A university robotics laboratory plays robot soccer and needs a new small two-wheeled soccer robot. Three play and the rest are spares, so the laboratory orders five a year. Its students repair them with hand tools.

An overhead camera and a host computer steer the team by radio. Each robot must follow its commanded wheel speeds, push a golf ball, keep the ball in front of it through a curve, and turn on the spot. It must report when the ball is at its front and when something stands ahead. The team adds its own coloured marker and needs one place to fix it.

Play is indoors on a smooth, jointed floor. Robots run into walls at full speed, forwards and backwards, and must play on. Batteries are changed at the pitch and charged on the laboratory's two-wire charger. The host's path planner treats every player as a 75 mm square, so that size is fixed.

| Need | Target or limit |
|---|---|
| Plan size | 75 x 75 mm |
| Height, aerial excluded | 105 mm at most |
| Mass, ready to play | 500 g at most |
| Top speed | 1.9 m/s |
| Acceleration from rest | 3 m/s² |
| Ball | 42.7 mm, 46 g; 200 N peak when struck at top speed |
| Backing into a wall | at top speed, no damage |
| Floor joints | cross 1 mm upstanding edges |
| Supply | 10.8 V nominal, two-wire charging |
| Play on one charge | 45 minutes |
| Battery change | 5 minutes, hand tools |
| Radio | 433 MHz, matching the host |

# The design

## What the pitch asks of each wheel

I size the drive for 500 g. Accelerating at 3 m/s² takes 0.5 x 3 x 25 / 2 = 19 mNm at each wheel on a 50 mm tyre. Top speed is 1.9 / (π x 0.05) = 12.1 turns a second, or 726 rpm.

The ball's 200 N loads the front. For the rear crash I assume that a 0.12 kg battery stops from 1.9 m/s in 1.35 mm: ½ x 0.12 x 1.9² / 0.00135 = 160 N. That is about 1,300 m/s² on average; a springy stop peaks near twice that. The boards' posts and the drives have still to be worked out for it.

## Fitting two motors into 75 mm

A motor with gearhead and encoder is 48 long. Its wheel reaches 17.5 beyond the gearhead's face.

| Choice | Options | Outcome |
|---|---|---|
| Drive layout | Wheels in line, motors end to end | 2 x 65.5 = 131 mm wide: too wide |
| | Wheels in line, motors side by side, spur gears to each wheel | Fits without scrub, but adds gears and shafts to align on both sides |
| | **Wheels staggered, each on its gearhead's shaft** | Fits; the tyres scrub in a turn |
| Gear ratio | 4:1 | About 14 mNm rated: too weak |
| | **8:1** | 27 mNm rated; needs 5,800 motor rpm |
| | 16:1 | Needs 11,600 rpm; the motor runs out near 7,000 |
| Battery | Three lithium cells | 10.8 V, but series charging needs balancing that two wires don't give |
| | Nine AAA nickel cells in one layer | 9 x 10.5 = 94.5 mm: too long |
| | **Nine AAA nickel cells in an L** | Four behind the motors, five above |

The axles lie 10 ahead of and 10 behind the middle. The 17 mm motors pass with 3 between them, and each encoder ends 1 short of the opposite wheel.

The tyres' centres are 64 apart across the robot, so they scrub by atan(10/32) = 17° in a turn on the spot. With friction of 0.7 this takes 0.7 x 2.45 N x 10/32 x 25 = 13 mNm at each wheel, within the rating.

## The drive, from motor to floor

The motor's rated 4.2 mNm gives 4.2 x 8 x 0.81 = 27 mNm at the wheel. The peak is 50 mNm, just under the bridge's current limit. The encoder gives 16 x 4 x 8 = 512 counts a turn, 0.31 mm of travel each.

The tyre runs outboard of the gearhead, so a 4 x 9 x 4 ball bearing supports the shaft beside the wheel. One milled bracket holds the bearing and the gearhead's pilot. Two dowels set its direction on the base: one in a hole, the other in a slot that forgives their spacing.

A brass hub joins shaft and wheel, because a set screw needs a metal thread. A bought rubber ring, stretched 8%, is the tyre.

## Keeping the tyres on the floor

An acetal skid sits 30 ahead of the middle and another 30 behind, each 0.6 above the floor. The robot rocks about the line between its tyres, so one skid can ride 1.2 high before a tyre lifts.

Resting on a skid, the robot slopes by 0.6 / 32 = 0.019. Raised heads would then be only 0.5 above the floor at a post and 0.9 at the pusher, and would catch on a joint. Both are therefore countersunk. The pusher's M2 heads lie flush. The 2 mm base can't take a whole M3 head, so the post screws stand 0.45 proud: 45 from the rocking line, they clear the floor by 2.55 - 45 x 0.019 = 1.7.

## Taking the ball

The pusher is 2 mm sheet with cheeks 40 apart and 7 deep. The load acts 15 above its foot's mid-plane: 200 x 15 = 3,000 Nmm. At the screw holes the foot has 30 mm of width left, so the stress is 3,000 / (30 x 2² / 6) = 150 MPa, against a yield of about 190.

A heel runs back under the left motor and puts the pivot 10 behind the screws. Each M2 then pulls 200 x 16 / 10 / 2 = 160 N; with the foot ending 3.5 behind them it would be 457 N.

The base's front edge is set back 2.5 between the cheeks. Otherwise a nose-up robot would meet the ball with its base first.

A reflective sensor looks through the pusher at the ball's centre. An infrared lamp and receiver on the main board, 59 above the floor, look over the ball for obstacles.

## A battery that slides out

The pack is stuck and banded to a C-shaped cradle of 2.5 mm sheet. The cradle's tongue enters the pusher, and two M3 screws hold its foot. If the tongue carries nothing, the lower bend sees 160 x 31.75 / (31 x 2.5² / 6) = 157 MPa. Pull the plug, remove the two screws, and the battery slides out backwards.

## Boards and leads

The main board stands on two posts on one diagonal. At the other two corners a post would run into a tyre. It carries an 80C552 controller, a 5 V regulator and a current-limited bridge for each motor; the bridges aren't in the model yet. The radio board plugs in above, and one blocked socket stops it going on the wrong way. An M3 stud at the free rear corner takes the team's marker.

The main board's front and rear edges are set in by 1.5, and the radio board's front edge by 2. On a skid the robot leans 52 x 0.019 = 1.0 at the main board and 69 x 0.019 = 1.3 at the radio board, so flush edges would meet a wall before the base.

Each motor has a six-way ribbon, one round the left wheel and one up the right side. The eight-way service port accepts neither plug. Each battery pole has a 1.5 A resettable fuse. A paper clip is taped beside the minus lead and carries no current. From there the supply lead runs about 47 to its plug, in an arch inside the plan. The plug needs 34 to rise off its pins; an arch twice as long would stand 20 outside and snag other robots.

## How five a year are made

Nothing here justifies a mould or a press tool.

| Piece | Material | Process |
|---|---|---|
| Base plate | aluminium 5052-H32 | laser, drill, countersink, tap; bracket holes and slots milled in one set-up |
| Pack cradle, sensor bracket (pusher) | aluminium 5052-H32 | laser, fold, drill; pusher tapped |
| Motor bracket | aluminium 6061-T6 | mill, ream, tap |
| Post | aluminium 6061-T6 | saw hexagon bar, turn, tap |
| Wheel, skid | acetal | turn |
| Hub | brass C360 | turn, knurl, tap |
| Pack pad, cushion | adhesive foam | laser |
| Insulator | PET | laser |
| Three boards | FR4 | etch, fit |

Folded parts need bend radii of about their thickness. The bracket's bores share one axis so that they can be finished together.

Gearmotors, bearings, tyres, cells, fuses, electronics and fasteners are bought.

## Building and repairing it

1. Screw the skids to the base.
2. Build each drive with its wheel, lower it on and screw it from below.
3. Add the posts, then the pusher with its sensor board.
4. Fit the main board, its plugs and the radio board.
5. Build the battery on the bench, slide it in from behind, screw it and plug it in.

To lift a drive out, take off the battery and main board first. Hand tools suffice, except for spot-welded cells and glued bearings: these are swapped with their pack or bracket.

## Check against the brief

| Target | Verdict |
|---|---|
| 75 x 75 mm | Missed by the ribbons, which stand about 2.6 outside; rigid parts fill 75 exactly when level, but on a skid the main board leans 52 x 0.019 x sin 17° = 0.3 out sideways, the wheels' bosses about 0.15, and the pusher's cheeks about 0.4 forwards. All three must be set in, and the ribbons must rise through notches in the main board's sides, the right motor's behind the left wheel instead of across its outer face; the board's layout has to be worked out again for this |
| Height 105 mm | Met: about 86 at the right motor's ribbon |
| Mass 500 g | 410 g estimated; to be weighed |
| 1.9 m/s | Not shown. 730 rpm x π x 50 mm = 1.91 m/s, but the 12 V motor must turn 5,840 rpm under load on 10.8 V. Its speed curve must confirm this, or it needs a faster winding |
| Commanded wheel speeds | Encoders fitted; control to be tested |
| 3 m/s² | Torque met: 27 against 19 mNm, which leaves 8 for the rear skid's drag. Grip to be tested |
| 200 N ball strike | Met by calculation for a central strike: 150 MPa in the pusher. A strike on a cheek's edge is to be tested |
| Ball kept in a curve | To be tested |
| Turn on the spot | Torque met: 13 of 27 mNm, with scrub |
| Backing into a wall | Not shown, and to be tested. Cradle (157 MPa) and base plate (160 x 34 / (49.6 x 2² / 6) = 165 MPa) stay below 190 at the mean force, but not at twice that. Unless the tongue's share proves enough, both need thicker sheet. With the nose up the main board's edge stays 1.5 - 1.0 = 0.5 behind the base's |
| Running forwards into a wall | To be tested. With the nose down both boards, the obstacle lamp and its eye stay behind the base's edge, but the tops of the pusher's cheeks lead it by about 0.4 and take the first of the blow |
| 1 mm floor edges | To be tested. The tyres keep contact if 2 thick as drawn, but stretching thins them by about 0.08, so one skid can ride only 2 x 0.52 = 1.04 high. A thicker ring is needed, with room for wear. With the robot on a skid the lowest screw heads, the battery's, are 1.35 - 14 x 0.019 = 1.1 above the floor. The skids' rounded rims must ride up the edge |
| 10.8 V, two wires | Met: 9 x 1.2 V, one two-pole plug. The laboratory must confirm that its charger suits nickel cells |
| 45 minutes | 0.7 Ah / 0.6 A x 60 = 70 minutes at an estimated mean current; to be tested |
| 5-minute battery change | One plug and two screws; to be timed |
| 433 MHz radio | Met by the module; range to be tested |
| Ball and obstacle sensing | Fitted; range to be tested |
| Place for a marker | Met: one M3 stud |

The weak spots:

- **Leads.** The ribbons' outer runs can rub on a wall or another robot.
- **Ground clearance.** With the robot resting on its rear skid, the battery screws' heads clear a 1 mm joint by only about 0.1. They must be countersunk like the posts'.
- **Grip.** With the centre of mass an estimated 33 up, nearly 40% of the weight moves to the rear skid at 3 m/s². The tyres then need friction of at least 0.5, plus the skid's drag; if they fall short, a softer ring must be found.
- **Unguarded wheels.** A 200 N blow 20 off the axle bends the 4 mm shaft to 4,000 / 6.28 = 640 MPa, and more at its flat; the maker must say whether the hardened shaft survives. The bearing may dent: it takes about 4,000 / 7.5 = 530 N, above its static rating. It must be larger, or the wheel guarded.
- **Two posts.** The main board's free corners need a hand under them when plugs are pressed in.

The model that follows still has the outlying ribbons. They must be put right before the robot is released, because the planner relies on 75 mm and play brings walls from the first day.

design.py (build123d, millimetres) builds the pieces and their assembly, and ends with product, the parts list, where each made piece names the folder of its shop programs. Its other words: bodies: what moves as one, the first standing still; joins: how the copies of a body hold; joints: a tree, each at 0 in the pose drawn; couples: gears, screws, belts and cables; rolls: how it runs on the floor; cables: drawn only; order: each copy with the way it comes from, and how far; show: about six seconds of the product at work; along: threaded on before the wire is fixed; yearly: how many are made in a year; spec: the ratings, loads, sizes and flows of such a product; drives: what moves each axis; unit: two parts of one bought reducer or screw. Part 1 of 2:

FILE: design.py
"""Two-wheeled soccer micro-robot with staggered, directly driven wheels. X runs along the wheel axes, +Y is the ball end."""

import math

from build123d import *


UP = (Align.CENTER, Align.CENTER, Align.MIN)
DOWN = (Align.CENTER, Align.CENTER, Align.MAX)

# Frame
PLAN = 75
BASE_Z, BASE_T, BASE_R = 3, 2, 1.5
DECK = BASE_Z + BASE_T
CORNER_X, CORNER_Y, CORNER_HOLE = 34, 33, 3.2
CORNERS = [(x * CORNER_X, y * CORNER_Y) for x in (-1, 1) for y in (-1, 1)]
POSTS = [(-CORNER_X, -CORNER_Y), (CORNER_X, CORNER_Y)]
NOTCH_X, NOTCH_Y, NOTCH_R = 28, (-26.5, 12.5), 1  # room for the right wheel; the left is the same, half a turn on
RECESS_DEPTH = 2.5  # the front edge stands back between the cheeks, so that the ball meets the pusher first
POST_AF, POST_L, POST_CHAMFER = 5, 50, 0.3
POST_THREAD, POST_DRILLED = 8, 11
M2, M25, M3 = 2, 2.5, 3  # every screw but the main board's and the battery's goes in with medium threadlocker
PITCH = {M2: 0.4, M25: 0.45, M3: 0.5}
CLEAR = {M2: 2.2, M25: 2.7, M3: 3.2}
CORE = {M2: 1.6, M25: 2.05, M3: 2.5}
SKID_Y, SKID_D, SKID_R = 30, 10, 1.5
SKID_H = BASE_Z - 0.6  # the tyres stay on the floor over a seam of 1 mm
SKID_SINK = 5.2  # takes an ISO 10642 M2 head below the sliding face
SUNK_HEAD, SUNK_KEY = {M2: 4.5, M3: 6.7}, {M2: 1.3, M3: 2}  # ISO 10642
POST_SINK = 5.8  # the base is too thin for a whole M3 head, which stands 0.45 proud

# Drive: Z runs out along the shaft from the gearhead's face, Y is up
AXLE_Z, STAGGER = 25, 10
FACE_X = 20
MOTOR_D, GEARHEAD_L, MOTOR_L, ENCODER_L = 17, 16, 24, 8
RATIO, SUN_D, PLANET_D = 8, 1.8, 5.4  # 9, 27 and 63 teeth of module 0.2
SHAFT_D, SHAFT_L, SHAFT_FLAT, ROTOR_SHAFT_D = 4, 16.5, 0.5, 1.5  # hardened
PILOT_D, PILOT_L, FACE_PCD, FACE_THREAD = 7, 1.5, 13.5, 5
FACE_SCREWS = [(FACE_PCD / 2, 0), (-FACE_PCD / 2, 0)]
BEARING_D, BEARING_W, RACE_D = 9, 4, 5.6  # 684 ball bearing
BEARING_Z = PILOT_L + 0.5  # the shoulder that it stops on, clear of the gearhead's pilot
BRACKET_W, BRACKET_T, BRACKET_DROP = 18, BEARING_Z + BEARING_W, AXLE_Z - DECK
FOOT_L, FOOT_H = 7.5, 7
FOOT_SCREWS = [(-5.5, -3.5), (5.5, -3.5)]  # x, z
FOOT_DOWELS = [(-5.5, 2.5), (5.5, 2.5)]  # x, z
DOWEL_D, DOWEL_L, DOWEL_DEPTH = 2.5, 6, 4.5  # ISO 2338
DOWEL_SEAT, DOWEL_HOLE = DOWEL_D - 0.02, DOWEL_D + 0.02  # pressed into the bracket, free in the base
DOWEL_SLOT = 0.6  # a bracket's second dowel stands in a slot of the base, so much longer than wide, that points at the first
DOWEL_PILOT, DOWEL_DRILLED, LEAD_IN = 2.3, 5.2, 0.3
WHEEL_Z, WHEEL_D, WHEEL_W = 9, 47, 6
BOSS_D, BOSS_H, BOSS_RECESS_D, BOSS_RECESS_H, BOSS_BORE = 14, 2.5, 7, 0.5, SHAFT_D + 0.2
INDEX_D, INDEX_R, INDEX_ANGLE = 2, 8.5, -22  # small off-centre hole
INDEX_AT = (INDEX_R * math.cos(math.radians(INDEX_ANGLE)), INDEX_R * math.sin(math.radians(INDEX_ANGLE)))
TYRE_D, TYRE_W, TYRE_T, TYRE_R = 2 * AXLE_Z, 5, 2, 0.5  # a flat rubber ring, stretched by 8% into the rim's groove
GROOVE_D, RIM_CHAMFER = TYRE_D - 2 * TYRE_T, 0.2
TYRE_BORE = GROOVE_D - 0.08  # as fitted
COLLAR_D, COLLAR_SINK, COLLAR_ROOM = 9, 1, 9.5  # the hub's collar is let into the wheel
HUB_LAND_D, HUB_LAND_L = 5.4, 0.3
SPIGOT_D, SPIGOT_L, SPIGOT_GRIP, SOCKET_DEPTH = 7, 5, 0.08, 6.5  # press fit; the spigot's straight knurl is drawn smooth
HUB_L = WHEEL_Z + COLLAR_SINK - BRACKET_T
SET_SCREW_Z, SET_SCREW_L = 1.9, 3
RIGHT = Location(Plane((FACE_X, -STAGGER, AXLE_Z), x_dir=(0, 1, 0), z_dir=(1, 0, 0)))
DRIVES = [Rot(0, 0, 180) * RIGHT, RIGHT]  # left, right

# Battery: nine IEC AAA cells lie across the robot in one pack, four behind the motors and five over them.
# Pack and cradle are one unit: with its plug pulled and two screws out, it slides out backwards.
CELL_D, CELL_L, NUB_D, NUB_L = 10.5, 44.5, 3.7, 1.2  # IEC 60086 R03
TAPE = 0.35
PACK_R = CELL_D / 2 + TAPE
PACK_LEFT, PACK_BOTTOM = -26.5, 8.5
PACK_RIGHT = PACK_LEFT + CELL_L
CRADLE_T, CRADLE_R, CRADLE_W = 2.5, 2.5, 31  # bears the 160 N of the pack when the robot backs into a wall
CRADLE_X, CRADLE_Y, CRADLE_TOE = -4, -21.5, 0  # its middle, its back, the end of its foot
CRADLE_SCREWS = [(CRADLE_X - 9, -7.5), (CRADLE_X + 9, -7.5)]
CLINCH_D, CLINCH_H, CLINCH_HOLE, CLINCH_SHANK = 6.3, 1.5, 4.2, 0.9  # M3 clinch nut
TONGUE_W, TONGUE_L, TONGUE_LEAD, TONGUE_PLAY = 12, 5, 1.5, 0.35  # the cradle's front end goes through the sensor bracket
PAD_W, PAD_H, PAD_T, PAD_Z = 30, 22, 0.5, 22  # acrylic foam, sticky on both faces, on the cradle's back
CUSHION_L, CUSHION_T, CUSHION_Y = 42, 2, 5  # the same on its top, thick enough to soften a knock
PACK_Y = CRADLE_Y - PAD_T - PACK_R
STACK = [PACK_BOTTOM + PACK_R + k * CELL_D for k in range(4)]
CELLS = [(PACK_Y, z) for z in STACK] + [(PACK_Y + k * CELL_D, STACK[-1]) for k in range(1, 6)]  # y, z, from plus to minus
PACK_FACE, PACK_TOP = PACK_Y - PACK_R, STACK[-1] + PACK_R
SHELF_TOP = STACK[-1] - PACK_R - CUSHION_T
STRIP_T, STRIP_W = 0.15, 4  # nickel-plated tabs, spot-welded
FUSE_L, FUSE_T, FUSE_LIFT = 5.5, 0.9, STRIP_T + TAPE  # a strap fuse is each pole's tag, and lies on the first layer of tape
LEAD_D = 1.3
LEAD_LIFT = FUSE_LIFT + STRIP_T + LEAD_D / 2
CAP_SKIRT = 2.5  # black tape closes both ends of the pack
BAND_Y, BAND_W = -10, 19
BARE_LEFT = [(-28, 47), (-14, 36.5), (-12, 30), (-11, 8), (-28, 8)]  # x, z: where the tape leaves the cells' sleeves bare
BARE_RIGHT = [(3, 52), (6, 40), (13, 33), (15, 22), (8.5, 15), (8.5, 8), (18, 8), (18, 52)]
PATCH = [(-8, 35.5), (3, 47), (6, 40), (13, 33), (15, 22), (8.5, 15.5), (3.5, 15.5), (-2, 28)]
RIDGE, RIDGE_W, RIDGE_H = [(-18, 30.5), (-9, 36.5), (1, 49)], 6, 2.1  # the plus lead lies under it
CLIP_L, CLIP_W, CLIP_WIRE, CLIP_LEAN = 33, 8.5, 0.9, 8  # taped to the outside of the minus lead; it carries no current
CLIP_TOP, CLIP_LEAD = (12.5, -35.2, 54.3), (0.6, 1.2)
INSULATOR_W, INSULATOR_T, INSULATOR_R = 56, 0.5, 3

# Pusher with the ball sensor
GUARD_T, GUARD_R, GUARD_W, GUARD_TOP = 2, 2, 34, 40.5  # bears the 200 N of a full-speed shot
POCKET_W, POCKET_DEPTH, CHEEK_Z, CHEEK_R = 40, 7, (12, 30), 1.5  # two cheeks keep the ball in a curve
GUARD_Y = PLAN / 2 - POCKET_DEPTH
GUARD_FOOT, HEEL_W, HEEL_L = 11, 22, 6.5  # the heel reaches under the left motor, and its root fillet clears that motor's bracket
GUARD_SCREWS = [(-12, 23), (12, 23)]
SLOT_Z = SHELF_TOP - CRADLE_T / 2
SHELF_END = GUARD_Y - GUARD_T - TONGUE_PLAY
BALL_Z, WINDOW_W, WINDOW_R = 21, 8, 0.8  # at the ball's centre
REFLEX_W, REFLEX_H = 7, 6  # CNY70
SENSOR_X, SENSOR_Z, SENSOR_T = (-12.5, 17), (14, 28), 1
SENSOR_SCREWS, SPACER_D, SPACER_L = [(-9, BALL_Z), (9, BALL_Z)], 4, 5  # x, z
SENSOR_Y = GUARD_Y - GUARD_T - SPACER_L - SENSOR_T
SENSOR_PADS = [(15, 24 - 2 * k) for k in range(4)]  # x, z

# Boards
GRID, BOARD_T, BOARD_R, TAIL = 2.54, 1.6, 1, 3
MAIN_INSET, RADIO_INSET = 1.5, 2  # so that the base meets a wall before the boards, even with the nose up or down
MAIN_Z = DECK + POST_L
MAIN_TOP = MAIN_Z + BOARD_T
LEAD_NOTCH_X, LEAD_NOTCH_Y = (4, 18.5), -29
STACK_SOCKET_H, STACK_HEADER_H = 8.5, 7
RADIO_Z = MAIN_TOP + STACK_SOCKET_H + STACK_HEADER_H
RADIO_TOP = RADIO_Z + BOARD_T
RADIO_X, RADIO_Y = (-36, 17), (-1, PLAN / 2 - RADIO_INSET)
DIP_SOCKET_H, DIP_BODY_Z, DIP_BODY_H, LEG_W, LEG_T, LEG_L = 4.3, 0.6, 3.5, 0.5, 0.25, 2.8
LATCH, DECODER, EPROM = (20, 7.62), (16, 7.62), (28, 15.24)  # JEDEC dual-in-line: pins, row spacing
PLCC_W, PLCC_SOCKET_W, PLCC_SOCKET_H, PLCC_H = 25, 31, 7.6, 4.3  # JEDEC PLCC-68
BOX_ENDS, BOX_W, BOX_H, BOX_FLOOR, PLUG_ENDS, PLUG_W, PLUG_H = 7.6, 8.9, 9, 2.4, 4.7, 6.1, 11  # DIN 41651; ends: length beyond the pins' pitches
SERVICE_WAYS = 8  # a motor's plug has six, so neither fits the other's header
POWER_BASE_H, POWER_PLUG_H = 3.2, 12.7
PH_PITCH, PH_H, PH_FLOOR, PH_PLUG_H = 2, 6, 1.5, 6.5  # JST PH
SWITCH_H, SWITCH_TRAVEL = 4.3, 2
LEVER_H = 5  # stands above the stud beside it
HOOD_W, HOOD_L, HOOD_H, HOOD_BORE = 4.6, 7, 5, 3.2
REGULATOR_LIFT, LAMP_LIFT = 5.4, 5.5  # they stand on their leads
MODULE_L, MODULE_W, MODULE_LIFT, MODULE_T, MODULE_ROWS = 33, 23, 5.3, 2.6, 30.48
SQUARE_PIN = 0.64
CONTACT_GRIP = 0.04  # a socket's contacts spring open by this
RIBBON_WAYS, RIBBON_PITCH, RIBBON_T = 6, GRID / 2, 1.2
ANTENNA_AT, ANTENNA_D, ANTENNA_HOLE = (-28, 27), 1.3, 1
RADIO_LAMPS = {"link lamp": (-19, 4.5), "power lamp": (6.5, 5.5)}
ANTENNA_L = 165  # a quarter wave at 433 MHz


def row(count, pitch=GRID):
    """Evenly spaced places about 0."""
    return [(k - (count - 1) / 2) * pitch for k in range(count)]


def dip_pins(count, rows):
    return [(x, y) for x in row(2, rows) for y in row(count // 2)]


# Pin patterns, each about its own middle
PLCC_PINS = [(x, y) for x in row(11) for y in row(11) if max(abs(x), abs(y)) > 3.5 * GRID and min(abs(x), abs(y)) < 4.5 * GRID]
STACK_PINS = [(0, y) for y in row(6)]
STACK_KEY = STACK_PINS[1]  # in the left row this pin is left out and its socket plugged
REFLEX_PINS = [(x, y) for x in row(2, 2.8) for y in row(2)]
TWO_PINS, THREE_PINS = [(x, 0) for x in row(2)], [(x, 0) for x in row(3)]
CRYSTAL_PINS = [(x, 0) for x in row(2, 4.88)]
PH_PINS = [(x, 0) for x in row(4, PH_PITCH)]
MODULE_PINS = {n: (-MODULE_ROWS / 2, (5 - n) * GRID) for n in (1, 2, 3, 9)} | {n: (MODULE_ROWS / 2, (n - 14) * GRID) for n in range(10, 19)}

# The large parts of each board: x, y, angle, pins, hole
MAIN_PARTS = {
    "controller": (-15, 16.5, 0, PLCC_PINS, 0.8),  # its oscillator pins face the crystal
    "latch": (-25.7, -23, 0, dip_pins(*LATCH), 0.8),
    "decoder": (-14.9, -25.7, 0, dip_pins(*DECODER), 0.8),
    "eprom": (18.7, 10.5, 0, dip_pins(*EPROM), 0.8),
    "regulator": (29, -19.2, 180, THREE_PINS, 1.1),
    "crystal": (-17, -2.4, 0, CRYSTAL_PINS, 0.8),
    "lamp": (-34, 2.5, 90, TWO_PINS, 0.9),
    "power": (34, -26, 0, TWO_PINS, 1.19),
    "switch": (24.8, -33.3, 180, THREE_PINS, 0.8),
    "left motor": (33, 21.5, 0, dip_pins(RIBBON_WAYS, GRID), 1),
    "right motor": (-7, -10.4, 90, dip_pins(RIBBON_WAYS, GRID), 1),
    "service": (-1.5, -26.7, 0, dip_pins(SERVICE_WAYS, GRID), 1),
    "left stack": (-34, 21, 0, STACK_PINS, 1),
    "right stack": (7.6, 21, 0, STACK_PINS, 1),
    "sensor": (23.5, 33.3, 0, PH_PINS, 0.75),  # on the underside
    "obstacle lamp": (9, 30.2, 0, TWO_PINS, 0.9),
    "obstacle eye": (15, 30.2, 0, TWO_PINS, 0.9),
}
HEADERS, STACKS = ["left motor", "right motor"], ["left stack", "right stack"]
RADIO_PARTS = {name: MAIN_PARTS[name] for name in STACKS} | {"module": (-3, 21, 0, list(MODULE_PINS.values()), 0.8)}
RADIO_PARTS |= {name: (*at, 0, TWO_PINS, 0.9) for name, at in RADIO_LAMPS.items()}
STUD_AT = (CORNER_X, -CORNER_Y)


def on_base(drive, places):
    """Where places x, z under a bracket's foot lie on the base."""
    return [tuple((drive * Pos(x, 0, z)).position)[:2] for x, z in places]


BASE_SCREW_HOLES = [p for drive in DRIVES for p in on_base(drive, FOOT_SCREWS)]
BASE_DOWELS = [p for drive in DRIVES for p in on_base(drive, FOOT_DOWELS)]
BASE_DOWEL_HOLES, BASE_DOWEL_SLOTS = BASE_DOWELS[::2], BASE_DOWELS[1::2]
SKIDS = [(0, -SKID_Y), (0, SKID_Y)]


# ---------------------------------------------------------------- frame


def base_outline():
    with BuildSketch() as outline:
        RectangleRounded(PLAN, PLAN, BASE_R)
        with PolarLocations(0, 2):
            with Locations((NOTCH_X, NOTCH_Y[0])):
                RectangleRounded(PLAN / 2, NOTCH_Y[1] - NOTCH_Y[0], NOTCH_R, align=Align.MIN, mode=Mode.SUBTRACT)
        with Locations((0, PLAN / 2)):
            RectangleRounded(POCKET_W, 2 * RECESS_DEPTH, NOTCH_R, mode=Mode.SUBTRACT)
    return outline.sketch


def make_base_plate():
    with BuildPart() as plate:
        extrude(base_outline(), amount=BASE_T)
        for places, d in ((CORNERS, CORNER_HOLE), (CRADLE_SCREWS, CLEAR[M3]), (BASE_SCREW_HOLES, CLEAR[M25]), (BASE_DOWEL_HOLES, DOWEL_HOLE), (GUARD_SCREWS, CLEAR[M2]), (SKIDS, M2)):
            with Locations(*places):
                Hole(d / 2)
        for places, d, sink in ((POSTS, CORNER_HOLE, POST_SINK), (GUARD_SCREWS, CLEAR[M2], SUNK_HEAD[M2])):
            with Locations(*places):
                Cone(sink / 2, d / 2, (sink - d) / 2, align=UP, mode=Mode.SUBTRACT)  # countersunk from below
        with BuildSketch():
            with Locations(*BASE_DOWEL_SLOTS):
                SlotCenterToCenter(DOWEL_SLOT, DOWEL_HOLE, rotation=90)
        extrude(amount=BASE_T, mode=Mode.SUBTRACT)
    return plate.part


def make_post():
    with BuildPart() as post:
        with BuildSketch():
            RegularPolygon(POST_AF / 2, 6, major_radius=False)
        extrude(amount=POST_L)
        for end in (Plane.XY.offset(POST_L), Plane.XY.rotated((180, 0, 0))):
            with Locations(end):
                Cylinder(CORE[M3] / 2, POST_DRILLED, align=DOWN, mode=Mode.SUBTRACT)
                Cylinder(M3 / 2, POST_THREAD, align=DOWN, mode=Mode.SUBTRACT)
                Cone(M3 / 2, M3 / 2 + POST_CHAMFER, POST_CHAMFER, align=DOWN, mode=Mode.SUBTRACT)
    return post.part


def make_skid():
    """Z points down, away from the base."""
    with BuildPart() as skid:
        Cylinder(SKID_D / 2, SKID_H, align=UP)
        fillet(skid.edges().sort_by(Axis.Z)[-1], SKID_R)
        with Locations((0, 0, SKID_H)):
            CounterSinkHole(CLEAR[M2] / 2, SKID_SINK / 2, counter_sink_angle=90)
    return skid.part


# ---------------------------------------------------------------- drive


def make_motor_bracket():
    with BuildPart() as bracket:
        with BuildSketch():
            Circle(BRACKET_W / 2)
            Rectangle(BRACKET_W, BRACKET_DROP, align=(Align.CENTER, Align.MAX))
        extrude(amount=BRACKET_T)
        with Locations((0, -BRACKET_DROP)):
            Box(BRACKET_W, FOOT_H, FOOT_L, align=(Align.CENTER, Align.MIN, Align.MAX))
        with Locations((0, 0, BRACKET_T)):
            CounterBoreHole(PILOT_D / 2, BEARING_D / 2, BEARING_W)  # both H7: gearhead pilot from inside, bearing from outside against the shoulder
        mouths = bracket.edges().filter_by(GeomType.CIRCLE).filter_by(lambda e: e.is_closed).sort_by(Axis.Z)
        chamfer([mouths[0], mouths[-1]], LEAD_IN)
        with Locations(*FACE_SCREWS):
            Hole(CLEAR[M2] / 2)
        with Locations(Plane.XZ.offset(BRACKET_DROP)):
            with Locations(*FOOT_SCREWS):
                Hole(M25 / 2, depth=FOOT_H)
            with Locations(*FOOT_DOWELS):
                CounterBoreHole(DOWEL_PILOT / 2, DOWEL_SEAT / 2, DOWEL_DEPTH, depth=DOWEL_DRILLED)
    return bracket.part


def make_hub():
    with BuildPart() as hub:
        Cylinder(HUB_LAND_D / 2, HUB_LAND_L, align=UP)  # bears on the inner ring only
        with Locations((0, 0, HUB_LAND_L)):
            Cylinder(COLLAR_D / 2, HUB_L - HUB_LAND_L, align=UP)
        with Locations((0, 0, HUB_L)):
            Cylinder((SPIGOT_D + SPIGOT_GRIP) / 2, SPIGOT_L, align=UP)
        chamfer(hub.edges().sort_by(Axis.Z)[-1], LEAD_IN)
        Hole(SHAFT_D / 2)  # H7
        with Locations(Location((0, 0, SET_SCREW_Z), (-90, 0, 0))):
            Cylinder(M2 / 2, COLLAR_D / 2, align=UP, mode=Mode.SUBTRACT)
    return hub.part


def make_wheel():
    with BuildPart() as wheel:
        Cylinder(WHEEL_D / 2, WHEEL_W, align=UP)
        chamfer(wheel.edges().filter_by(GeomType.CIRCLE), RIM_CHAMFER)
        with Locations((0, 0, WHEEL_W)):
            Cylinder(BOSS_D / 2, BOSS_H, align=UP)
        chamfer(wheel.edges().sort_by(Axis.Z)[-1], LEAD_IN)
        with BuildSketch(Plane.XZ):
            with Locations((WHEEL_D / 2, WHEEL_W / 2)):
                Rectangle(WHEEL_D - GROOVE_D, TYRE_W)
        revolve(mode=Mode.SUBTRACT)
        with Locations((0, 0, WHEEL_W + BOSS_H)):
            CounterBoreHole(BOSS_BORE / 2, BOSS_RECESS_D / 2, BOSS_RECESS_H)
        Cylinder(SPIGOT_D / 2, SOCKET_DEPTH, align=UP, mode=Mode.SUBTRACT)
        Cylinder(COLLAR_ROOM / 2, COLLAR_SINK, align=UP, mode=Mode.SUBTRACT)
        with Locations((0, 0, COLLAR_SINK)):
            Cone(SPIGOT_D / 2 + LEAD_IN, SPIGOT_D / 2, LEAD_IN, align=UP, mode=Mode.SUBTRACT)
        with Locations(INDEX_AT):
            Hole(INDEX_D / 2)
    return wheel.part


def make_tyre():
    with BuildPart() as tyre:
        with BuildSketch(Plane.XZ) as section:
            with Locations((TYRE_BORE / 2, 0)):
                Rectangle((TYRE_D - TYRE_BORE) / 2, TYRE_W, align=(Align.MIN, Align.CENTER))
                fillet(section.vertices().group_by(Axis.X)[-1], TYRE_R)
        revolve()
    return tyre.part


def make_gearhead_housing():
    with BuildPart() as housing:
        Cylinder(MOTOR_D / 2, GEARHEAD_L, align=DOWN)
        Cylinder(PILOT_D / 2 - 0.01, PILOT_L, align=UP)
        Hole(SHAFT_D / 2 + 0.03)  # sleeve bearing
        with Locations((0, 0, -GEARHEAD_L)):
            Cylinder(SUN_D / 2 + PLANET_D + 0.05, 9, align=UP, mode=Mode.SUBTRACT)  # ring gear
        with Locations(*FACE_SCREWS):
            Cylinder(M2 / 2, FACE_THREAD, align=DOWN, mode=Mode.SUBTRACT)
    return housing.part


def make_gearhead_output():
    with BuildPart() as output:
        Cylinder(SHAFT_D / 2 - 0.005, SHAFT_L, align=UP)
        chamfer(output.edges().sort_by(Axis.Z)[-1], LEAD_IN)
        with Locations((0, SHAFT_D / 2 - SHAFT_FLAT, BRACKET_T + HUB_LAND_L)):
            Box(SHAFT_D, SHAFT_D, SHAFT_L, align=(Align.CENTER, Align.MIN, Align.MIN), mode=Mode.SUBTRACT)
        Cylinder(SHAFT_D / 2 - 0.005, 7.1, align=DOWN)  # journal
        with Locations((0, 0, -7.1)):
            Cylinder(5.8, 3.4, align=DOWN)  # carrier
        with Locations((0, 0, -10.5)):
            with PolarLocations((SUN_D + PLANET_D) / 2, 3):
                Cylinder(PLANET_D / 2 - 0.05, 4.5, align=DOWN)  # planets, without teeth and in one with the carrier
    return output.part


def make_motor_stator():
    """Z = 0 is the motor's front face."""
    with BuildPart() as stator:
        Cylinder(MOTOR_D / 2, MOTOR_L, align=DOWN)
        chamfer(stator.edges().filter_by(GeomType.CIRCLE), LEAD_IN)
        with Locations((0, 0, -2)):
            Cylinder(7.2, MOTOR_L - 5, align=DOWN, mode=Mode.SUBTRACT)
            Cylinder(5.8, 15, align=DOWN)  # magnet, inside the winding
        Hole(ROTOR_SHAFT_D / 2 + 0.02)
    return stator.part


def make_motor_rotor():
    with BuildPart() as rotor:
        with Locations((0, 0, -19.5)):
            Cylinder(6.9, 16.5, align=UP)  # ironless winding
        with Locations((0, 0, -17.5)):
            Cylinder(6.1, 16.5, align=UP, mode=Mode.SUBTRACT)
        with Locations((0, 0, 1)):
            Cylinder(SUN_D / 2, 4, align=UP)  # sun pinion
            Cylinder(ROTOR_SHAFT_D / 2, MOTOR_L + 4, align=DOWN)
        with Locations((0, 0, -MOTOR_L - 1.5)):
            Cylinder(5, 2, align=DOWN)  # encoder magnet
    return rotor.part


def make_encoder_cap():
    with BuildPart() as cap:
        Cylinder(MOTOR_D / 2, ENCODER_L, align=DOWN)
        fillet(cap.edges().sort_by(Axis.Z)[0], 0.8)
        Cylinder(7, 4.2, align=DOWN, mode=Mode.SUBTRACT)
    return cap.part


def make_ring(bore, outside, width):
    with BuildPart() as ring:
        Cylinder(outside / 2, width, align=UP)
        Hole(bore / 2)
    return ring.part


# ---------------------------------------------------------------- battery


def shelf_outline(start):
    """The cradle's top from y = start to the tip of its tongue."""
    with BuildSketch() as outline:
        with Locations((CRADLE_X, start)):
            Rectangle(CRADLE_W, SHELF_END - start, align=(Align.CENTER, Align.MIN))
        with Locations((0, SHELF_END)):
            Rectangle(TONGUE_W, TONGUE_L, align=(Align.CENTER, Align.MIN))
        chamfer(outline.vertices().group_by(Axis.Y)[-1], TONGUE_LEAD)
    return outline.sketch


def make_pack_cradle():
    """Drawn where it stands: a foot under the right motor, a back behind it, and a shelf over both motors."""
    height = SHELF_TOP - DECK
    with BuildPart() as cradle:
        with BuildSketch(Plane.YZ.offset(CRADLE_X)) as section:
            with Locations((CRADLE_Y, DECK)):
                Rectangle(CRADLE_TOE - CRADLE_Y, height, align=Align.MIN)
            fillet(section.vertices().group_by(Axis.X)[0], CRADLE_R + CRADLE_T)
            with Locations((CRADLE_Y + CRADLE_T, DECK + CRADLE_T)):
                RectangleRounded(PLAN, height - 2 * CRADLE_T, CRADLE_R, align=Align.MIN, mode=Mode.SUBTRACT)
        extrude(amount=CRADLE_W / 2, both=True)
        with Locations(*CRADLE_SCREWS):
            Hole(CLINCH_HOLE / 2)
        with BuildSketch(Plane.XY.offset(SHELF_TOP)):
            add(shelf_outline(CRADLE_Y + CRADLE_T + CRADLE_R))
        extrude(amount=-CRADLE_T)
    return cradle.part


def make_sheet(length, width, thickness, radius):
    with BuildPart() as sheet:
        with BuildSketch():
            RectangleRounded(length, width, radius)
        extrude(amount=thickness)
    return sheet.part


def make_pack_pad():
    return make_sheet(PAD_W, PAD_H, PAD_T, 1)


def make_pack_cushion():
    return make_sheet(PAD_W, CUSHION_L, CUSHION_T, 1)


def make_insulator():
    return make_sheet(CELL_L, INSULATOR_W, INSULATOR_T, INSULATOR_R)


def make_cell():
    with BuildPart() as cell:
        Cylinder(CELL_D / 2, CELL_L - NUB_L, align=UP)
        fillet(cell.edges().filter_by(GeomType.CIRCLE), 0.4)
        Cylinder(NUB_D / 2, CELL_L, align=UP)
    return cell.part


def make_cell_link():
    with BuildPart() as link:
        with BuildSketch():
            SlotCenterToCenter(CELL_D, STRIP_W)
        extrude(amount=STRIP_T)
    return link.part


def make_pack_fuse():
    """One tab is welded to the cell at the origin; the lead is soldered to the other."""
    with BuildPart() as fuse:
        with BuildSketch(Plane.XY.offset(FUSE_LIFT)):
            with Locations((STRIP_W / 2, 0)):
                Rectangle(CELL_D, STRIP_W, align=(Align.MIN, Align.CENTER))
        extrude(amount=STRIP_T)
        Box(STRIP_W, STRIP_W, STRIP_T, align=UP)
        with Locations((STRIP_W / 2, 0)):
            Box(FUSE_L / 10, STRIP_W, FUSE_LIFT + STRIP_T, align=(Align.MIN, Align.CENTER, Align.MIN))  # crank
        with Locations((CELL_D / 2, 0, FUSE_LIFT)):
            Box(FUSE_L, STRIP_W, FUSE_T, align=UP)
    return fuse.part


def on_pack(y, z, end, angle=0):
    """At the left (-1) or right (1) end of the cell at y, z, with Z pointing out of it."""
    return Location(Plane((PACK_RIGHT if end > 0 else PACK_LEFT, y, z), x_dir=(0, 1, 0), z_dir=(end, 0, 0))) * Rot(0, 0, angle)


POLES = {-1: on_pack(*CELLS[0], -1, -90), 1: on_pack(*CELLS[-1], 1, 180)}  # plus, whose fuse points up, and minus, whose fuse points back


def pack_section(radius):
    with BuildSketch() as section:
        for (y0, z0), (y1, z1) in ((CELLS[0], CELLS[3]), (CELLS[3], CELLS[-1])):
            SlotCenterPoint(((y0 + y1) / 2, (z0 + z1) / 2), (y1, z1), 2 * radius)
    return section.sketch


def make_pack_wrap():
    """Tape wound round the cells, drawn where it lies."""
    with BuildPart() as wrap:
        with BuildSketch(Plane.YZ.offset(PACK_LEFT + CAP_SKIRT)):
            add(pack_section(PACK_R))
            add(pack_section(CELL_D / 2), mode=Mode.SUBTRACT)
        extrude(amount=CELL_L - 2 * CAP_SKIRT)
        for outline in (BARE_LEFT, BARE_RIGHT):
            with BuildSketch(Plane.XZ.offset(1 - PACK_Y)):
                Polygon(*outline, align=None)
            extrude(amount=PACK_R, dir=(0, -1, 0), mode=Mode.SUBTRACT)
    return wrap.part


def make_end_tape(end):
    """Covers the cells' ends, the links, a fuse and its soldered joint; drawn where it lies."""
    skirt = Plane.YZ.offset(PACK_RIGHT - CAP_SKIRT if end > 0 else PACK_LEFT + CAP_SKIRT)
    with BuildPart() as tape:
        with BuildSketch(skirt):
            add(pack_section(PACK_R))
        extrude(amount=end * (CAP_SKIRT + FUSE_LIFT))
        with BuildSketch(Plane(POLES[end])):
            SlotCenterPoint((CELL_D / 2, 0), (CELL_D, 0), 1.6 * STRIP_W)
        extrude(amount=LEAD_LIFT + LEAD_D / 2 + TAPE)
        with BuildSketch(skirt):
            add(pack_section(CELL_D / 2))
        extrude(amount=end * (CAP_SKIRT + STRIP_T), mode=Mode.SUBTRACT)
        add(POLES[end] * make_pack_fuse(), mode=Mode.SUBTRACT)
        with Locations(POLES[end] * Pos(CELL_D - 1, 0, LEAD_LIFT)):
            Box(CELL_D, LEAD_D + 0.2, LEAD_D + 0.1, align=(Align.MIN, Align.CENTER, Align.CENTER), mode=Mode.SUBTRACT)  # the lead comes in here
    return tape.part


def make_pack_band():
    """Tape wound round the upper cells, the minus lead and the cradle's shelf, drawn where it lies."""
    left, right, under = PACK_LEFT - FUSE_LIFT, PACK_RIGHT + LEAD_LIFT + LEAD_D / 2 + 0.1, SHELF_TOP + CUSHION_T
    with BuildPart() as band:
        with BuildSketch(Plane.XZ.offset(-BAND_Y)):
            for layer, mode in ((TAPE, Mode.ADD), (0, Mode.SUBTRACT)):
                with Locations((left - layer, under - layer)):
                    Rectangle(right - left + 2 * layer, 2 * PACK_R + INSULATOR_T + 2 * layer, align=Align.MIN, mode=mode)
                with Locations((CRADLE_X, under)):
                    Rectangle(CRADLE_W + 2 * layer, CUSHION_T + CRADLE_T + layer, align=(Align.CENTER, Align.MAX), mode=mode)
        extrude(amount=-BAND_W)
    return band.part


def make_lead_tape():
    """Crossed strips on the pack's rear face, which hold the plus lead down."""
    face = Plane.XZ.offset(-PACK_FACE)
    with BuildPart() as tape:
        with BuildSketch(face):
            Polygon(*PATCH, align=None)
        with BuildSketch(face.offset(0.9)):
            Polygon(*[(3.5 + 0.6 * (x - 3.5), 30 + 0.6 * (z - 30)) for x, z in PATCH], align=None)
        loft(ruled=True)
        with BuildLine(face) as line:
            FilletPolyline(*RIDGE, radius=12)
        across = Plane(line.line @ 0, x_dir=(0, -1, 0), z_dir=line.line % 0)
        with BuildSketch(across):
            Polygon((0, -RIDGE_W / 2), (RIDGE_H, -0.8), (RIDGE_H, 0.8), (0, RIDGE_W / 2), align=None)
        sweep(path=line.line)
        with BuildSketch(across):
            Rectangle(2 * LEAD_D + 0.4, LEAD_D + 0.3)
        sweep(path=line.line, mode=Mode.SUBTRACT)
    return tape.part


def make_paper_clip():
    """The origin is the top of its upper bend; it hangs along -Z."""
    outer, middle, inner = (CLIP_W - CLIP_WIRE) / 2, (CLIP_W - CLIP_WIRE) / 2 - 0.6, (CLIP_W - CLIP_WIRE) / 2 - 1.2
    top, bottom, short = -middle - CLIP_WIRE / 2, outer + CLIP_WIRE / 2 - CLIP_L, 10 - CLIP_L
    left, right = outer - 2 * middle, outer - 2 * middle + 2 * inner
    with BuildPart() as clip:
        with BuildLine(Plane.XZ) as wire:
            Line((-outer, -6), (-outer, bottom))
            ThreePointArc((-outer, bottom), (0, bottom - outer), (outer, bottom))
            Line((outer, bottom), (outer, top))
            ThreePointArc((outer, top), (outer - middle, top + middle), (left, top))
            Line((left, top), (left, short))
            ThreePointArc((left, short), (left + inner, short - inner), (right, short))
            Line((right, short), (right, -9))
        with BuildSketch(Plane.XY.offset(-6)):
            with Locations((-outer, 0)):
                Circle(CLIP_WIRE / 2)
        sweep(path=wire.line)
    return clip.part


CLIP = Location(CLIP_TOP, (0, -CLIP_LEAN, 0))


def make_clip_tape():
    """Binds the clip and the minus lead, and sticks them to the top cell; its turns are drawn as one firm lump."""
    with BuildPart() as tape:
        with Locations(CLIP * Pos(0.6, 1.9, -3.2)):
            Box(8.2, 5.8, 7)
        fillet(tape.edges(), 0.8)
        add(CLIP * make_paper_clip(), mode=Mode.SUBTRACT)
        with Locations(CLIP * Pos(*CLIP_LEAD)):
            Cylinder(LEAD_D / 2 + 0.05, CLIP_L, mode=Mode.SUBTRACT)  # the minus lead passes through, uncut
        with Locations(on_pack(*CELLS[3], 1)):
            Cylinder(CELL_D / 2, CELL_L, align=DOWN, mode=Mode.SUBTRACT)
            Cylinder(PACK_R, 2 * CAP_SKIRT, mode=Mode.SUBTRACT)
    return tape.part


# ---------------------------------------------------------------- sensor


def guard_foot(end):
    """The sensor bracket's foot, from its heel to y = end."""
    back = GUARD_Y - GUARD_FOOT
    with BuildSketch() as outline:
        with Locations((0, back)):
            Rectangle(GUARD_W, end - back, align=(Align.CENTER, Align.MIN))
            Rectangle(HEEL_W, HEEL_L, align=(Align.CENTER, Align.MAX))
        fillet(outline.vertices().filter_by_position(Axis.Y, back - HEEL_L - 1, back + 1), CHEEK_R)
    return outline.sketch


def guard_face(width):
    """Its face above the bend, in x and z, with the cheeks' wings that wide."""
    bottom = DECK + GUARD_R + GUARD_T
    with BuildSketch() as outline:
        with Locations((0, bottom)):
            Rectangle(GUARD_W, GUARD_TOP - bottom, align=(Align.CENTER, Align.MIN))
        fillet(outline.vertices().group_by(Axis.Y)[-1], CHEEK_R)
        with Locations((0, CHEEK_Z[0])):
            Rectangle(width, CHEEK_Z[1] - CHEEK_Z[0], align=(Align.CENTER, Align.MIN))
        with Locations((0, BALL_Z)):
            RectangleRounded(WINDOW_W, WINDOW_W, WINDOW_R, mode=Mode.SUBTRACT)
        with Locations((0, SLOT_Z)):
            RectangleRounded(TONGUE_W + 2 * TONGUE_PLAY, CRADLE_T + 2 * TONGUE_PLAY, TONGUE_PLAY, mode=Mode.SUBTRACT)
    return outline.sketch


def make_sensor_bracket():
    """Drawn where it stands; the ball is pushed with its face, between the cheeks."""
    corner, face = GUARD_R + GUARD_T, Plane.XZ.offset(-GUARD_Y)
    with BuildPart() as bracket:
        with BuildSketch(Plane.XY.offset(DECK)):
            add(guard_foot(GUARD_Y - corner))
        extrude(amount=GUARD_T)
        with BuildSketch(Plane.YZ):
            with Locations((GUARD_Y - corner, DECK + corner)):
                Circle(corner)
                Circle(GUARD_R, mode=Mode.SUBTRACT)
                Rectangle(corner, corner, align=(Align.MIN, Align.MAX), mode=Mode.INTERSECT)
        extrude(amount=GUARD_W / 2, both=True)
        with BuildSketch(face):
            add(guard_face(POCKET_W - 2 * GUARD_R))
        extrude(amount=GUARD_T)
        with BuildSketch(Plane.XY.offset(CHEEK_Z[0])) as cheeks:
            with Locations((0, PLAN / 2)):
                Rectangle(POCKET_W + 2 * GUARD_T, POCKET_DEPTH + GUARD_T, align=(Align.CENTER, Align.MAX))
                fillet(cheeks.vertices().group_by(Axis.Y)[0], corner)
                RectangleRounded(POCKET_W, 2 * POCKET_DEPTH, GUARD_R, mode=Mode.SUBTRACT)
                Rectangle(POCKET_W - 2 * GUARD_R, PLAN, mode=Mode.SUBTRACT)
        extrude(amount=CHEEK_Z[1] - CHEEK_Z[0])
        fillet(bracket.edges().filter_by(Axis.X).group_by(Axis.Y)[-1], CHEEK_R)
        with Locations(face):
            with Locations(*SENSOR_SCREWS):
                Hole(M2 / 2)
        with Locations(*GUARD_SCREWS):
            Hole(M2 / 2)
    return bracket.part


def make_ball_sensor():
    """Lamp and phototransistor, each behind a daylight filter, with a wall between them."""
    with BuildPart() as sensor:
        Box(REFLEX_W, REFLEX_W, REFLEX_H, align=UP)
        with Locations(*[(x, 0, REFLEX_H) for x in row(2, 2.8)]):
            Hole(1.1, depth=0.3)
        add(make_pins(REFLEX_PINS, 0.45, -SENSOR_T - 1, 0))
    return sensor.part


def make_obstacle_optic():
    """A 3 mm lens of 12 degrees to each side, sunk in its black holder; it looks along +Y, over the ball."""
    with BuildPart() as optic:
        with Locations((0, -1.2)):
            Box(HOOD_W, HOOD_L, HOOD_H, align=(Align.CENTER, Align.MIN, Align.MIN))
        with Locations(Location((0, HOOD_L - 1.2, HOOD_H / 2), (-90, 0, 0))):
            Cylinder(HOOD_BORE / 2, 2, align=DOWN, mode=Mode.SUBTRACT)
            with Locations((0, 0, -2)):
                Sphere(1.5)
        add(make_pins(TWO_PINS, 0.5, -TAIL, 0))
    return optic.part


SENSOR = Location(Plane((0, SENSOR_Y, 0), x_dir=(-1, 0, 0), z_dir=(0, 1, 0)))  # its parts face the ball


def board_outline(xs, ys):
    with BuildSketch() as outline:
        with Locations((min(xs), min(ys))):
            RectangleRounded(max(xs) - min(xs), max(ys) - min(ys), BOARD_R, align=Align.MIN)
    return outline.sketch


def sensor_outline():
    return board_outline([-x for x in SENSOR_X], SENSOR_Z)


def make_sensor_board():
    with BuildPart() as board:
        extrude(sensor_outline(), amount=SENSOR_T)
        with Locations(*SENSOR_SCREWS):
            Hole(CLEAR[M2] / 2)
        with Locations(*[(x, BALL_Z + z) for x, z in REFLEX_PINS]):
            Hole(0.4)
    return board.part


# ---------------------------------------------------------------- boards


def main_outline():
    with BuildSketch() as outline:
        RectangleRounded(PLAN, PLAN - 2 * MAIN_INSET, BOARD_R)
        with Locations((LEAD_NOTCH_X[0], LEAD_NOTCH_Y)):
            RectangleRounded(LEAD_NOTCH_X[1] - LEAD_NOTCH_X[0], PLAN / 2, BOARD_R, align=(Align.MIN, Align.MAX), mode=Mode.SUBTRACT)
    return outline.sketch


def radio_outline():
    return board_outline(RADIO_X, RADIO_Y)


def make_board(outline, parts, holes):
    with BuildPart() as board:
        with BuildSketch():
            add(outline)
            for x, y, angle, pins, hole in [*parts.values(), (0, 0, 0, *holes)]:
                with Locations(Location((x, y), angle)):
                    with Locations(*pins):
                        Circle(hole / 2, mode=Mode.SUBTRACT)
        extrude(amount=BOARD_T)
    return board.part


def make_main_board():
    return make_board(main_outline(), MAIN_PARTS, (CORNERS, CORNER_HOLE))


def make_radio_board():
    return make_board(radio_outline(), RADIO_PARTS, ([ANTENNA_AT], ANTENNA_HOLE))


def make_pins(pins, side, bottom, top):
    with BuildPart() as part:
        with Locations(*[(x, y, bottom) for x, y in pins]):
            Box(side, side, top - bottom, align=UP)
    return part.part


def make_pin(side, bottom, top):
    return make_pins([(0, 0)], side, bottom, top)


def make_dip_socket(count, rows):
    with BuildPart() as socket:
        Box(rows + GRID, count / 2 * GRID, DIP_SOCKET_H, align=UP)
        with Locations((0, 0, DIP_SOCKET_H)):
            Box(rows - GRID, count / 2 * GRID, 1.2, align=DOWN, mode=Mode.SUBTRACT)
            with Locations(*dip_pins(count, rows)):
                Box(LEG_T - CONTACT_GRIP, LEG_W, LEG_L, align=DOWN, mode=Mode.SUBTRACT)
        add(make_pins(dip_pins(count, rows), 0.5, -TAIL, 0))
    return socket.part


def make_dip_body(count, rows, window=0):
    length = count / 2 * GRID - 0.6
    with BuildPart() as body:
        with Locations((0, 0, DIP_BODY_Z)):
            Box(rows - 1.3, length, DIP_BODY_H, align=UP)
        chamfer(body.edges().group_by(Axis.Z)[-1], 0.3)
        with Locations((0, length / 2, DIP_BODY_Z + DIP_BODY_H)):
            Cylinder(0.9, 0.6, align=DOWN, mode=Mode.SUBTRACT)  # marks pin 1
        if window:
            with Locations((0, 0, DIP_BODY_Z + DIP_BODY_H)):
                Cylinder(window / 2, 0.3, align=DOWN, mode=Mode.SUBTRACT)
    return body.part


def make_dip_legs(count, rows):
    shoulder = DIP_BODY_Z + DIP_BODY_H / 2 + LEG_T
    with BuildPart() as leg:
        Box(LEG_T, LEG_W, LEG_L, align=DOWN)
        Box(LEG_T, 1.4, shoulder, align=UP)
        with Locations((0, 0, shoulder)):
            Box(0.65, 1.4, LEG_T, align=(Align.MAX, Align.CENTER, Align.MAX))
    with BuildPart() as legs:
        with Locations(*[Location((x, y), 0 if x > 0 else 180) for x, y in dip_pins(count, rows)]):
            add(leg.part)
    return legs.part


def make_controller_socket():
    with BuildPart() as socket:
        Box(PLCC_SOCKET_W, PLCC_SOCKET_W, PLCC_SOCKET_H, align=UP)
        chamfer(socket.edges().filter_by(Axis.Z).sort_by_distance((-PLCC_W, PLCC_W, 0))[0], 2)
        with Locations((0, 0, PLCC_SOCKET_H)):
            Box(PLCC_W - CONTACT_GRIP, PLCC_W - CONTACT_GRIP, PLCC_H, align=DOWN, mode=Mode.SUBTRACT)
        add(make_pins(PLCC_PINS, 0.5, -TAIL, 0))
    return socket.part


def make_controller():
    with BuildPart() as chip:
        Box(PLCC_W, PLCC_W, PLCC_H, align=UP)
        chamfer(chip.edges().group_by(Axis.Z)[-1], 0.8)
        with Locations((0, PLCC_W / 2 - 2.5, PLCC_H)):
            Hole(0.7, depth=0.2)  # marks pin 1
    return chip.part


def make_regulator_body():
    """JEDEC TO-220, upright; the tab is on its +Y side."""
    with BuildPart() as body:
        with Locations((0, 1.85, REGULATOR_LIFT)):
            Box(10, 3.1, 9.2, align=(Align.CENTER, Align.MAX, Align.MIN))
    return body.part


def make_regulator_leg():
    return make_pin(0.7, -TAIL, REGULATOR_LIFT)


def make_regulator_tab():
    with BuildPart() as tab:
        with BuildSketch(Plane.XZ.offset(-1.85)) as plate:
            with Locations((0, REGULATOR_LIFT)):
                Rectangle(10, 15.6, align=(Align.CENTER, Align.MIN))
            chamfer(plate.vertices().group_by(Axis.Y)[-1], 1)
            with Locations((0, 18)):
                Circle(1.8, mode=Mode.SUBTRACT)
        extrude(amount=-1.3)
        add(make_regulator_leg())  # the middle one, ground
    return tab.part


def make_crystal():
    """HC-49/U; its leads are drawn in one with the can."""
    with BuildPart() as crystal:
        for length, width, height in ((11, 4.6, 0.7), (10.2, 3.8, 13.2)):
            with BuildSketch():
                SlotOverall(length, width)
            extrude(amount=height)
        fillet(crystal.edges().group_by(Axis.Z)[-1], 0.4)
        add(make_pins(CRYSTAL_PINS, 0.45, -TAIL, 0))
    return crystal.part


def make_lamp(leads=0):
    """A 3 mm LED, with its flange on z = 0."""
    with BuildPart() as lamp:
        Cylinder(1.5, 5.2, align=UP)
        fillet(lamp.edges().sort_by(Axis.Z)[-1], 1.4)
        Cylinder(1.9, 1, align=UP)
        if leads:
            add(make_pins(TWO_PINS, 0.5, -leads, 0))
    return lamp.part


def make_box_header(ways):
    with BuildPart() as header:
        Box(BOX_W, ways / 2 * GRID + BOX_ENDS, BOX_H, align=UP)
        with Locations((0, 0, BOX_FLOOR)):
            Box(PLUG_W + 0.3, ways / 2 * GRID + PLUG_ENDS + 0.4, BOX_H, align=UP, mode=Mode.SUBTRACT)
            with Locations((-BOX_W / 2, 0)):
                Box(3, 4.2, BOX_H, align=UP, mode=Mode.SUBTRACT)  # keyway
        add(make_pins(dip_pins(ways, GRID), SQUARE_PIN, -TAIL, BOX_FLOOR + 6))
    return header.part


def make_ribbon_plug(ways):
    with BuildPart() as plug:
        Box(PLUG_W, ways / 2 * GRID + PLUG_ENDS, PLUG_H, align=UP)
        chamfer(plug.edges().group_by(Axis.Z)[0] + plug.edges().group_by(Axis.Z)[-1], 0.4)
        with Locations((-PLUG_W / 2, 0, 1)):
            Box(1.6, 3.8, 6, align=UP)  # key
        with Locations(*[(x, 0, PLUG_H - 2.2) for x in row(2, PLUG_W)]):
            Box(0.8, ways * RIBBON_PITCH + 0.4, RIBBON_T + 0.2, mode=Mode.SUBTRACT)  # the ribbon is clamped here
        add(make_pins(dip_pins(ways, GRID), SQUARE_PIN - CONTACT_GRIP, 0, 6.2), mode=Mode.SUBTRACT)
    return plug.part


def make_power_header():
    """Molex KK 254: pin 1, plus, is at -X when the tongue is at -Y."""
    with BuildPart() as header:
        Box(5.1, 5.8, POWER_BASE_H, align=UP)
        with Locations((0, -2.5, 0)):
            Box(GRID, 0.8, 11.7, align=UP)  # keying and friction tongue
        add(make_pins(TWO_PINS, SQUARE_PIN, -TAIL, 10.7))
    return header.part


def make_power_plug():
    with BuildPart() as plug:
        with Locations((0, 0.35, 0)):
            Box(5.7, 4.9, POWER_PLUG_H, align=UP)
        chamfer(plug.edges().filter_by(Axis.Z), 0.3)
        with Locations(*[(x, -2.4, 0) for x in row(2, 4)]):
            Box(0.8, 0.8, 7, align=UP)  # keying ribs
        with Locations(*[(x, 2.8, 4) for x, _ in TWO_PINS]):
            Box(1.2, 0.8, 4, mode=Mode.SUBTRACT)  # windows of the contacts' barbs
        add(make_pins(TWO_PINS, SQUARE_PIN - CONTACT_GRIP, 0, 8), mode=Mode.SUBTRACT)
        add(make_pins(TWO_PINS, 1.9, POWER_PLUG_H - 0.6, POWER_PLUG_H), mode=Mode.SUBTRACT)
    return plug.part


def make_sensor_header():
    with BuildPart() as header:
        Box(9.9, 4.5, PH_H, align=UP)
        with Locations((0, 0, PH_FLOOR)):
            Box(8.9, 3.5, PH_H, align=UP, mode=Mode.SUBTRACT)
            with Locations((0, 2, 0)):
                Box(5, 1, PH_H, align=UP, mode=Mode.SUBTRACT)  # keyway
        add(make_pins(PH_PINS, 0.5, -TAIL, PH_H - 0.5))
    return header.part


def make_sensor_plug():
    with BuildPart() as plug:
        Box(8.7, 3.3, PH_PLUG_H, align=UP)
        with Locations((0, 1.8, 0.5)):
            Box(4.6, 0.6, PH_PLUG_H - 0.5, align=UP)  # key
        add(make_pins(PH_PINS, 0.5 - CONTACT_GRIP, 0, 4.2), mode=Mode.SUBTRACT)
    return plug.part


def make_switch_body():
    with BuildPart() as body:
        Box(10, 5, SWITCH_H, align=UP)
        chamfer(body.edges().group_by(Axis.Z)[-1], 0.3)
        with Locations((0, 0, SWITCH_H)):
            Box(2.1 + SWITCH_TRAVEL, 1.7, 1, align=DOWN, mode=Mode.SUBTRACT)
        add(make_pins(THREE_PINS, 0.5, -TAIL, 0))
    return body.part


def make_switch_lever():
    """Drawn off: a push from the open side of the switch stops the robot."""
    with BuildPart() as lever:
        with Locations((-SWITCH_TRAVEL / 2, 0, SWITCH_H - 0.95)):
            Box(2, 1.6, LEVER_H + 0.95, align=UP)
    return lever.part


def make_stack_socket():
    with BuildPart() as socket:
        Box(2.5, 6 * GRID, STACK_SOCKET_H, align=UP)
        add(make_pins(STACK_PINS, SQUARE_PIN - CONTACT_GRIP, 2, STACK_SOCKET_H), mode=Mode.SUBTRACT)
        add(make_pins(STACK_PINS, 0.5, -TAIL, 0))
    return socket.part


def make_stack_bars():
    """Hangs under the radio board."""
    with BuildPart() as bars:
        with Locations((0, 0, 0), (0, 0, 2.5 - STACK_HEADER_H)):
            Box(2.5, 6 * GRID, 2.5, align=DOWN)
        add(make_pins(STACK_PINS, SQUARE_PIN, -STACK_HEADER_H, 0), mode=Mode.SUBTRACT)
    return bars.part


def make_stack_pin():
    return make_pin(SQUARE_PIN, -STACK_HEADER_H - 6, TAIL)


def make_radio_substrate():
    with BuildPart() as substrate:
        with Locations((0, 0, MODULE_LIFT)):
            Box(MODULE_L, MODULE_W, MODULE_T, align=UP)
    return substrate.part


def make_radio_metalwork():
    """Ground plane, two resonator cans, small parts and pins, drawn as one piece."""
    top = MODULE_LIFT + MODULE_T
    with BuildPart() as metal:
        with Locations((0, 0, top)):
            Box(MODULE_L, MODULE_W, 0.4, align=UP)
            with Locations((-2.5, -1.5), (8.5, 0.5)):
                Cylinder(4.6, 1, align=UP)
                Cylinder(4.1, 2.7, align=UP)
            with Locations((-11, -1)):
                with GridLocations(3.6, 4, 2, 4):
                    Box(2, 1.3, 1.3, align=UP)
            with Locations((2, 8)):
                with GridLocations(5, 1, 5, 1):
                    Box(2.9, 1.4, 1.4, align=UP)
        add(make_pins(MODULE_PINS.values(), 0.5, -TAIL, MODULE_LIFT))
    return metal.part


def make_radio_coil():
    with BuildPart() as coil:
        with Locations(Location((-14, 10, MODULE_LIFT + MODULE_T + 0.4), (90, 0, 0))):
            Torus(2.6, 0.6, major_angle=180, align=None)
    return coil.part


# ---------------------------------------------------------------- standard fasteners

HEADS = {  # diameter, height, crown radius, key size
    ("ISO7380", M25): (4.7, 1.4, 1.15, 1.5), ("ISO7380", M3): (5.7, 1.65, 1.4, 2),
    ("ISO7045", M2): (4, 1.6, 0.8, 2), ("ISO7045", M3): (5.6, 2.4, 1.2, 3),
    ("ISO4762", M2): (3.8, 2, 0.15, 1.5),
}

def make_screw(standard, d, length):
    with BuildPart() as screw:
        Cylinder(d / 2, length, align=DOWN)
        chamfer(screw.edges().sort_by(Axis.Z)[0], 0.12 * d)
        height, key = 0, 0.9
        if standard == "ISO10642":
            key = SUNK_KEY[d]
            Cone(d / 2, SUNK_HEAD[d] / 2, (SUNK_HEAD[d] - d) / 2, align=DOWN)
        elif standard != "ISO4026":
            head, height, crown, key = HEADS[standard, d]
            Cylinder(head / 2, height, align=UP)
            fillet(screw.edges().sort_by(Axis.Z)[-1], crown)
        with BuildSketch(Plane.XY.offset(height)):
            if standard == "ISO7045":
                Rectangle(key, key / 5)
                Rectangle(key / 5, key)
            else:
                RegularPolygon(key / 2, 6, major_radius=False)
        extrude(amount=-0.4 * d, mode=Mode.SUBTRACT)
    return screw.part


def make_nut():
    with BuildPart() as nut:
        with BuildSketch():
            RegularPolygon(5.5 / 2, 6, major_radius=False)
            Circle(M3 / 2, mode=Mode.SUBTRACT)
        extrude(amount=2.4)
    return nut.part


def make_clinch_nut():
    with BuildPart() as nut:
        Cylinder(CLINCH_D / 2, CLINCH_H, align=UP)
        Cylinder(CLINCH_HOLE / 2, CLINCH_SHANK, align=DOWN)
        Hole(M3 / 2)
    return nut.part


def make_dowel():
    with BuildPart() as dowel:
        Cylinder(DOWEL_D / 2, DOWEL_L, align=UP)
        chamfer(dowel.edges().filter_by(GeomType.CIRCLE), DOWEL_D / 10)
    return dowel.part


# ---------------------------------------------------------------- assembly

FLIP = Rot(180, 0, 0)


def on_main(name, lift=0):
    x, y, angle = MAIN_PARTS[name][:3]
    return Location((x, y, MAIN_TOP + lift), angle)


if __name__ == "__main__":
    minus_ends = [(-1) ** k for k in range(len(CELLS))]  # the cells lie head to tail
    cell_places = [on_pack(y, z, end) * FLIP for (y, z), end in zip(CELLS, minus_ends)]
    link_places = [on_pack((a[0] + b[0]) / 2, (a[1] + b[1]) / 2, end, 90 * (a[0] == b[0])) for a, b, end in zip(CELLS, CELLS[1:], minus_ends)]
    stack_pins = [(name, p) for name in STACKS for p in STACK_PINS if (name, p) != ("left stack", STACK_KEY)]
    motor = Pos(0, 0, -GEARHEAD_L)
    module = Pos(*RADIO_PARTS["module"][:2], RADIO_TOP)
    under_main = on_main("sensor", -BOARD_T) * FLIP
    cell, link, fuse, post, skid, dowel = make_cell(), make_cell_link(), make_pack_fuse(), make_post(), make_skid(), make_dowel()
    bracket, hub, wheel, tyre = make_motor_bracket(), make_hub(), make_wheel(), make_tyre()
    board_screw, deck_screw, foot_screw = make_screw("ISO7045", M3, 8), make_screw("ISO10642", M2, 4), make_screw("ISO7380", M25, 8)
    assembly = Compound(children=[
        Pos(0, 0, BASE_Z) * make_base_plate(),  # Base plate-1
        *[Location((*p, DECK), 15) * post for p in POSTS],  # Post
        *[Pos(*p, BASE_Z + (POST_SINK - SUNK_HEAD[M3]) / 2) * FLIP * make_screw("ISO10642", M3, 8) for p in POSTS],  # Post screw
        *[Pos(*p, BASE_Z) * FLIP * skid for p in SKIDS],  # Skid
        *[Pos(*p, BASE_Z - SKID_H + (SKID_SINK - SUNK_HEAD[M2]) / 2) * FLIP * make_screw("ISO10642", M2, 4) for p in SKIDS],  # Skid screw
        *[d * bracket for d in DRIVES],  # Motor bracket
        *[Pos(*p, BASE_Z) * dowel for p in BASE_DOWELS],  # Dowel
        *[Pos(*p, BASE_Z) * FLIP * foot_screw for p in BASE_SCREW_HOLES],  # Bracket screw
        *[d * make_gearhead_housing() for d in DRIVES],  # Gearhead housing
        *[d * make_gearhead_output() for d in DRIVES],  # Gearhead output
        *[d * motor * make_motor_stator() for d in DRIVES],  # Motor stator
        *[d * motor * make_motor_rotor() for d in DRIVES],  # Motor rotor
        *[d * motor * Pos(0, 0, -MOTOR_L) * make_encoder_cap() for d in DRIVES],  # Encoder
        *[d * Pos(*p, BRACKET_T) * make_screw("ISO4762", M2, 10) for d in DRIVES for p in FACE_SCREWS],  # Gearhead screw
        *[d * Pos(0, 0, BEARING_Z) * make_ring(RACE_D + 0.1, BEARING_D, BEARING_W) for d in DRIVES],  # Bearing outer ring
        *[d * Pos(0, 0, BEARING_Z) * make_ring(SHAFT_D, RACE_D, BEARING_W) for d in DRIVES],  # Bearing inner ring
        *[d * Pos(0, 0, BRACKET_T) * hub for d in DRIVES],  # Hub
        *[d * Location((0, SHAFT_D / 2 - SHAFT_FLAT + SET_SCREW_L, BRACKET_T + SET_SCREW_Z), (-90, 0, 0)) * make_screw("ISO4026", M2, SET_SCREW_L) for d in DRIVES],  # Set screw
        *[d * Pos(0, 0, WHEEL_Z) * wheel for d in DRIVES],  # Wheel
        *[d * Pos(0, 0, WHEEL_Z + WHEEL_W / 2) * tyre for d in DRIVES],  # Tyre
        make_pack_cradle(),  # Pack cradle-1
        *[Pos(*p, DECK + CRADLE_T) * make_clinch_nut() for p in CRADLE_SCREWS],  # Cradle nut
        *[Pos(*p, BASE_Z) * FLIP * make_screw("ISO7380", M3, 8) for p in CRADLE_SCREWS],  # Cradle screw
        Location((CRADLE_X, CRADLE_Y, PAD_Z), (90, 0, 0)) * make_pack_pad(),  # Pack pad-1
        Pos(CRADLE_X, CUSHION_Y, SHELF_TOP) * make_pack_cushion(),  # Pack cushion-1
        *[place * cell for place in cell_places],  # Cell
        *[place * link for place in link_places],  # Cell link
        *[place * fuse for place in POLES.values()],  # Pack fuse
        make_pack_wrap(),  # Pack wrap-1
        make_end_tape(-1),  # Left end tape-1
        make_end_tape(1),  # Right end tape-1
        make_pack_band(),  # Pack band-1
        make_lead_tape(),  # Lead tape-1
        CLIP * make_paper_clip(),  # Paper clip-1
        make_clip_tape(),  # Clip tape-1
        Pos(PACK_LEFT + CELL_L / 2, 0, PACK_TOP) * make_insulator(),  # Insulator-1
        make_sensor_bracket(),  # Sensor bracket-1
        *[Pos(*p, BASE_Z) * FLIP * deck_screw for p in GUARD_SCREWS],  # Deck screw
        SENSOR * make_sensor_board(),  # Sensor board-1
        SENSOR * Pos(0, BALL_Z, SENSOR_T) * make_ball_sensor(),  # Ball sensor-1
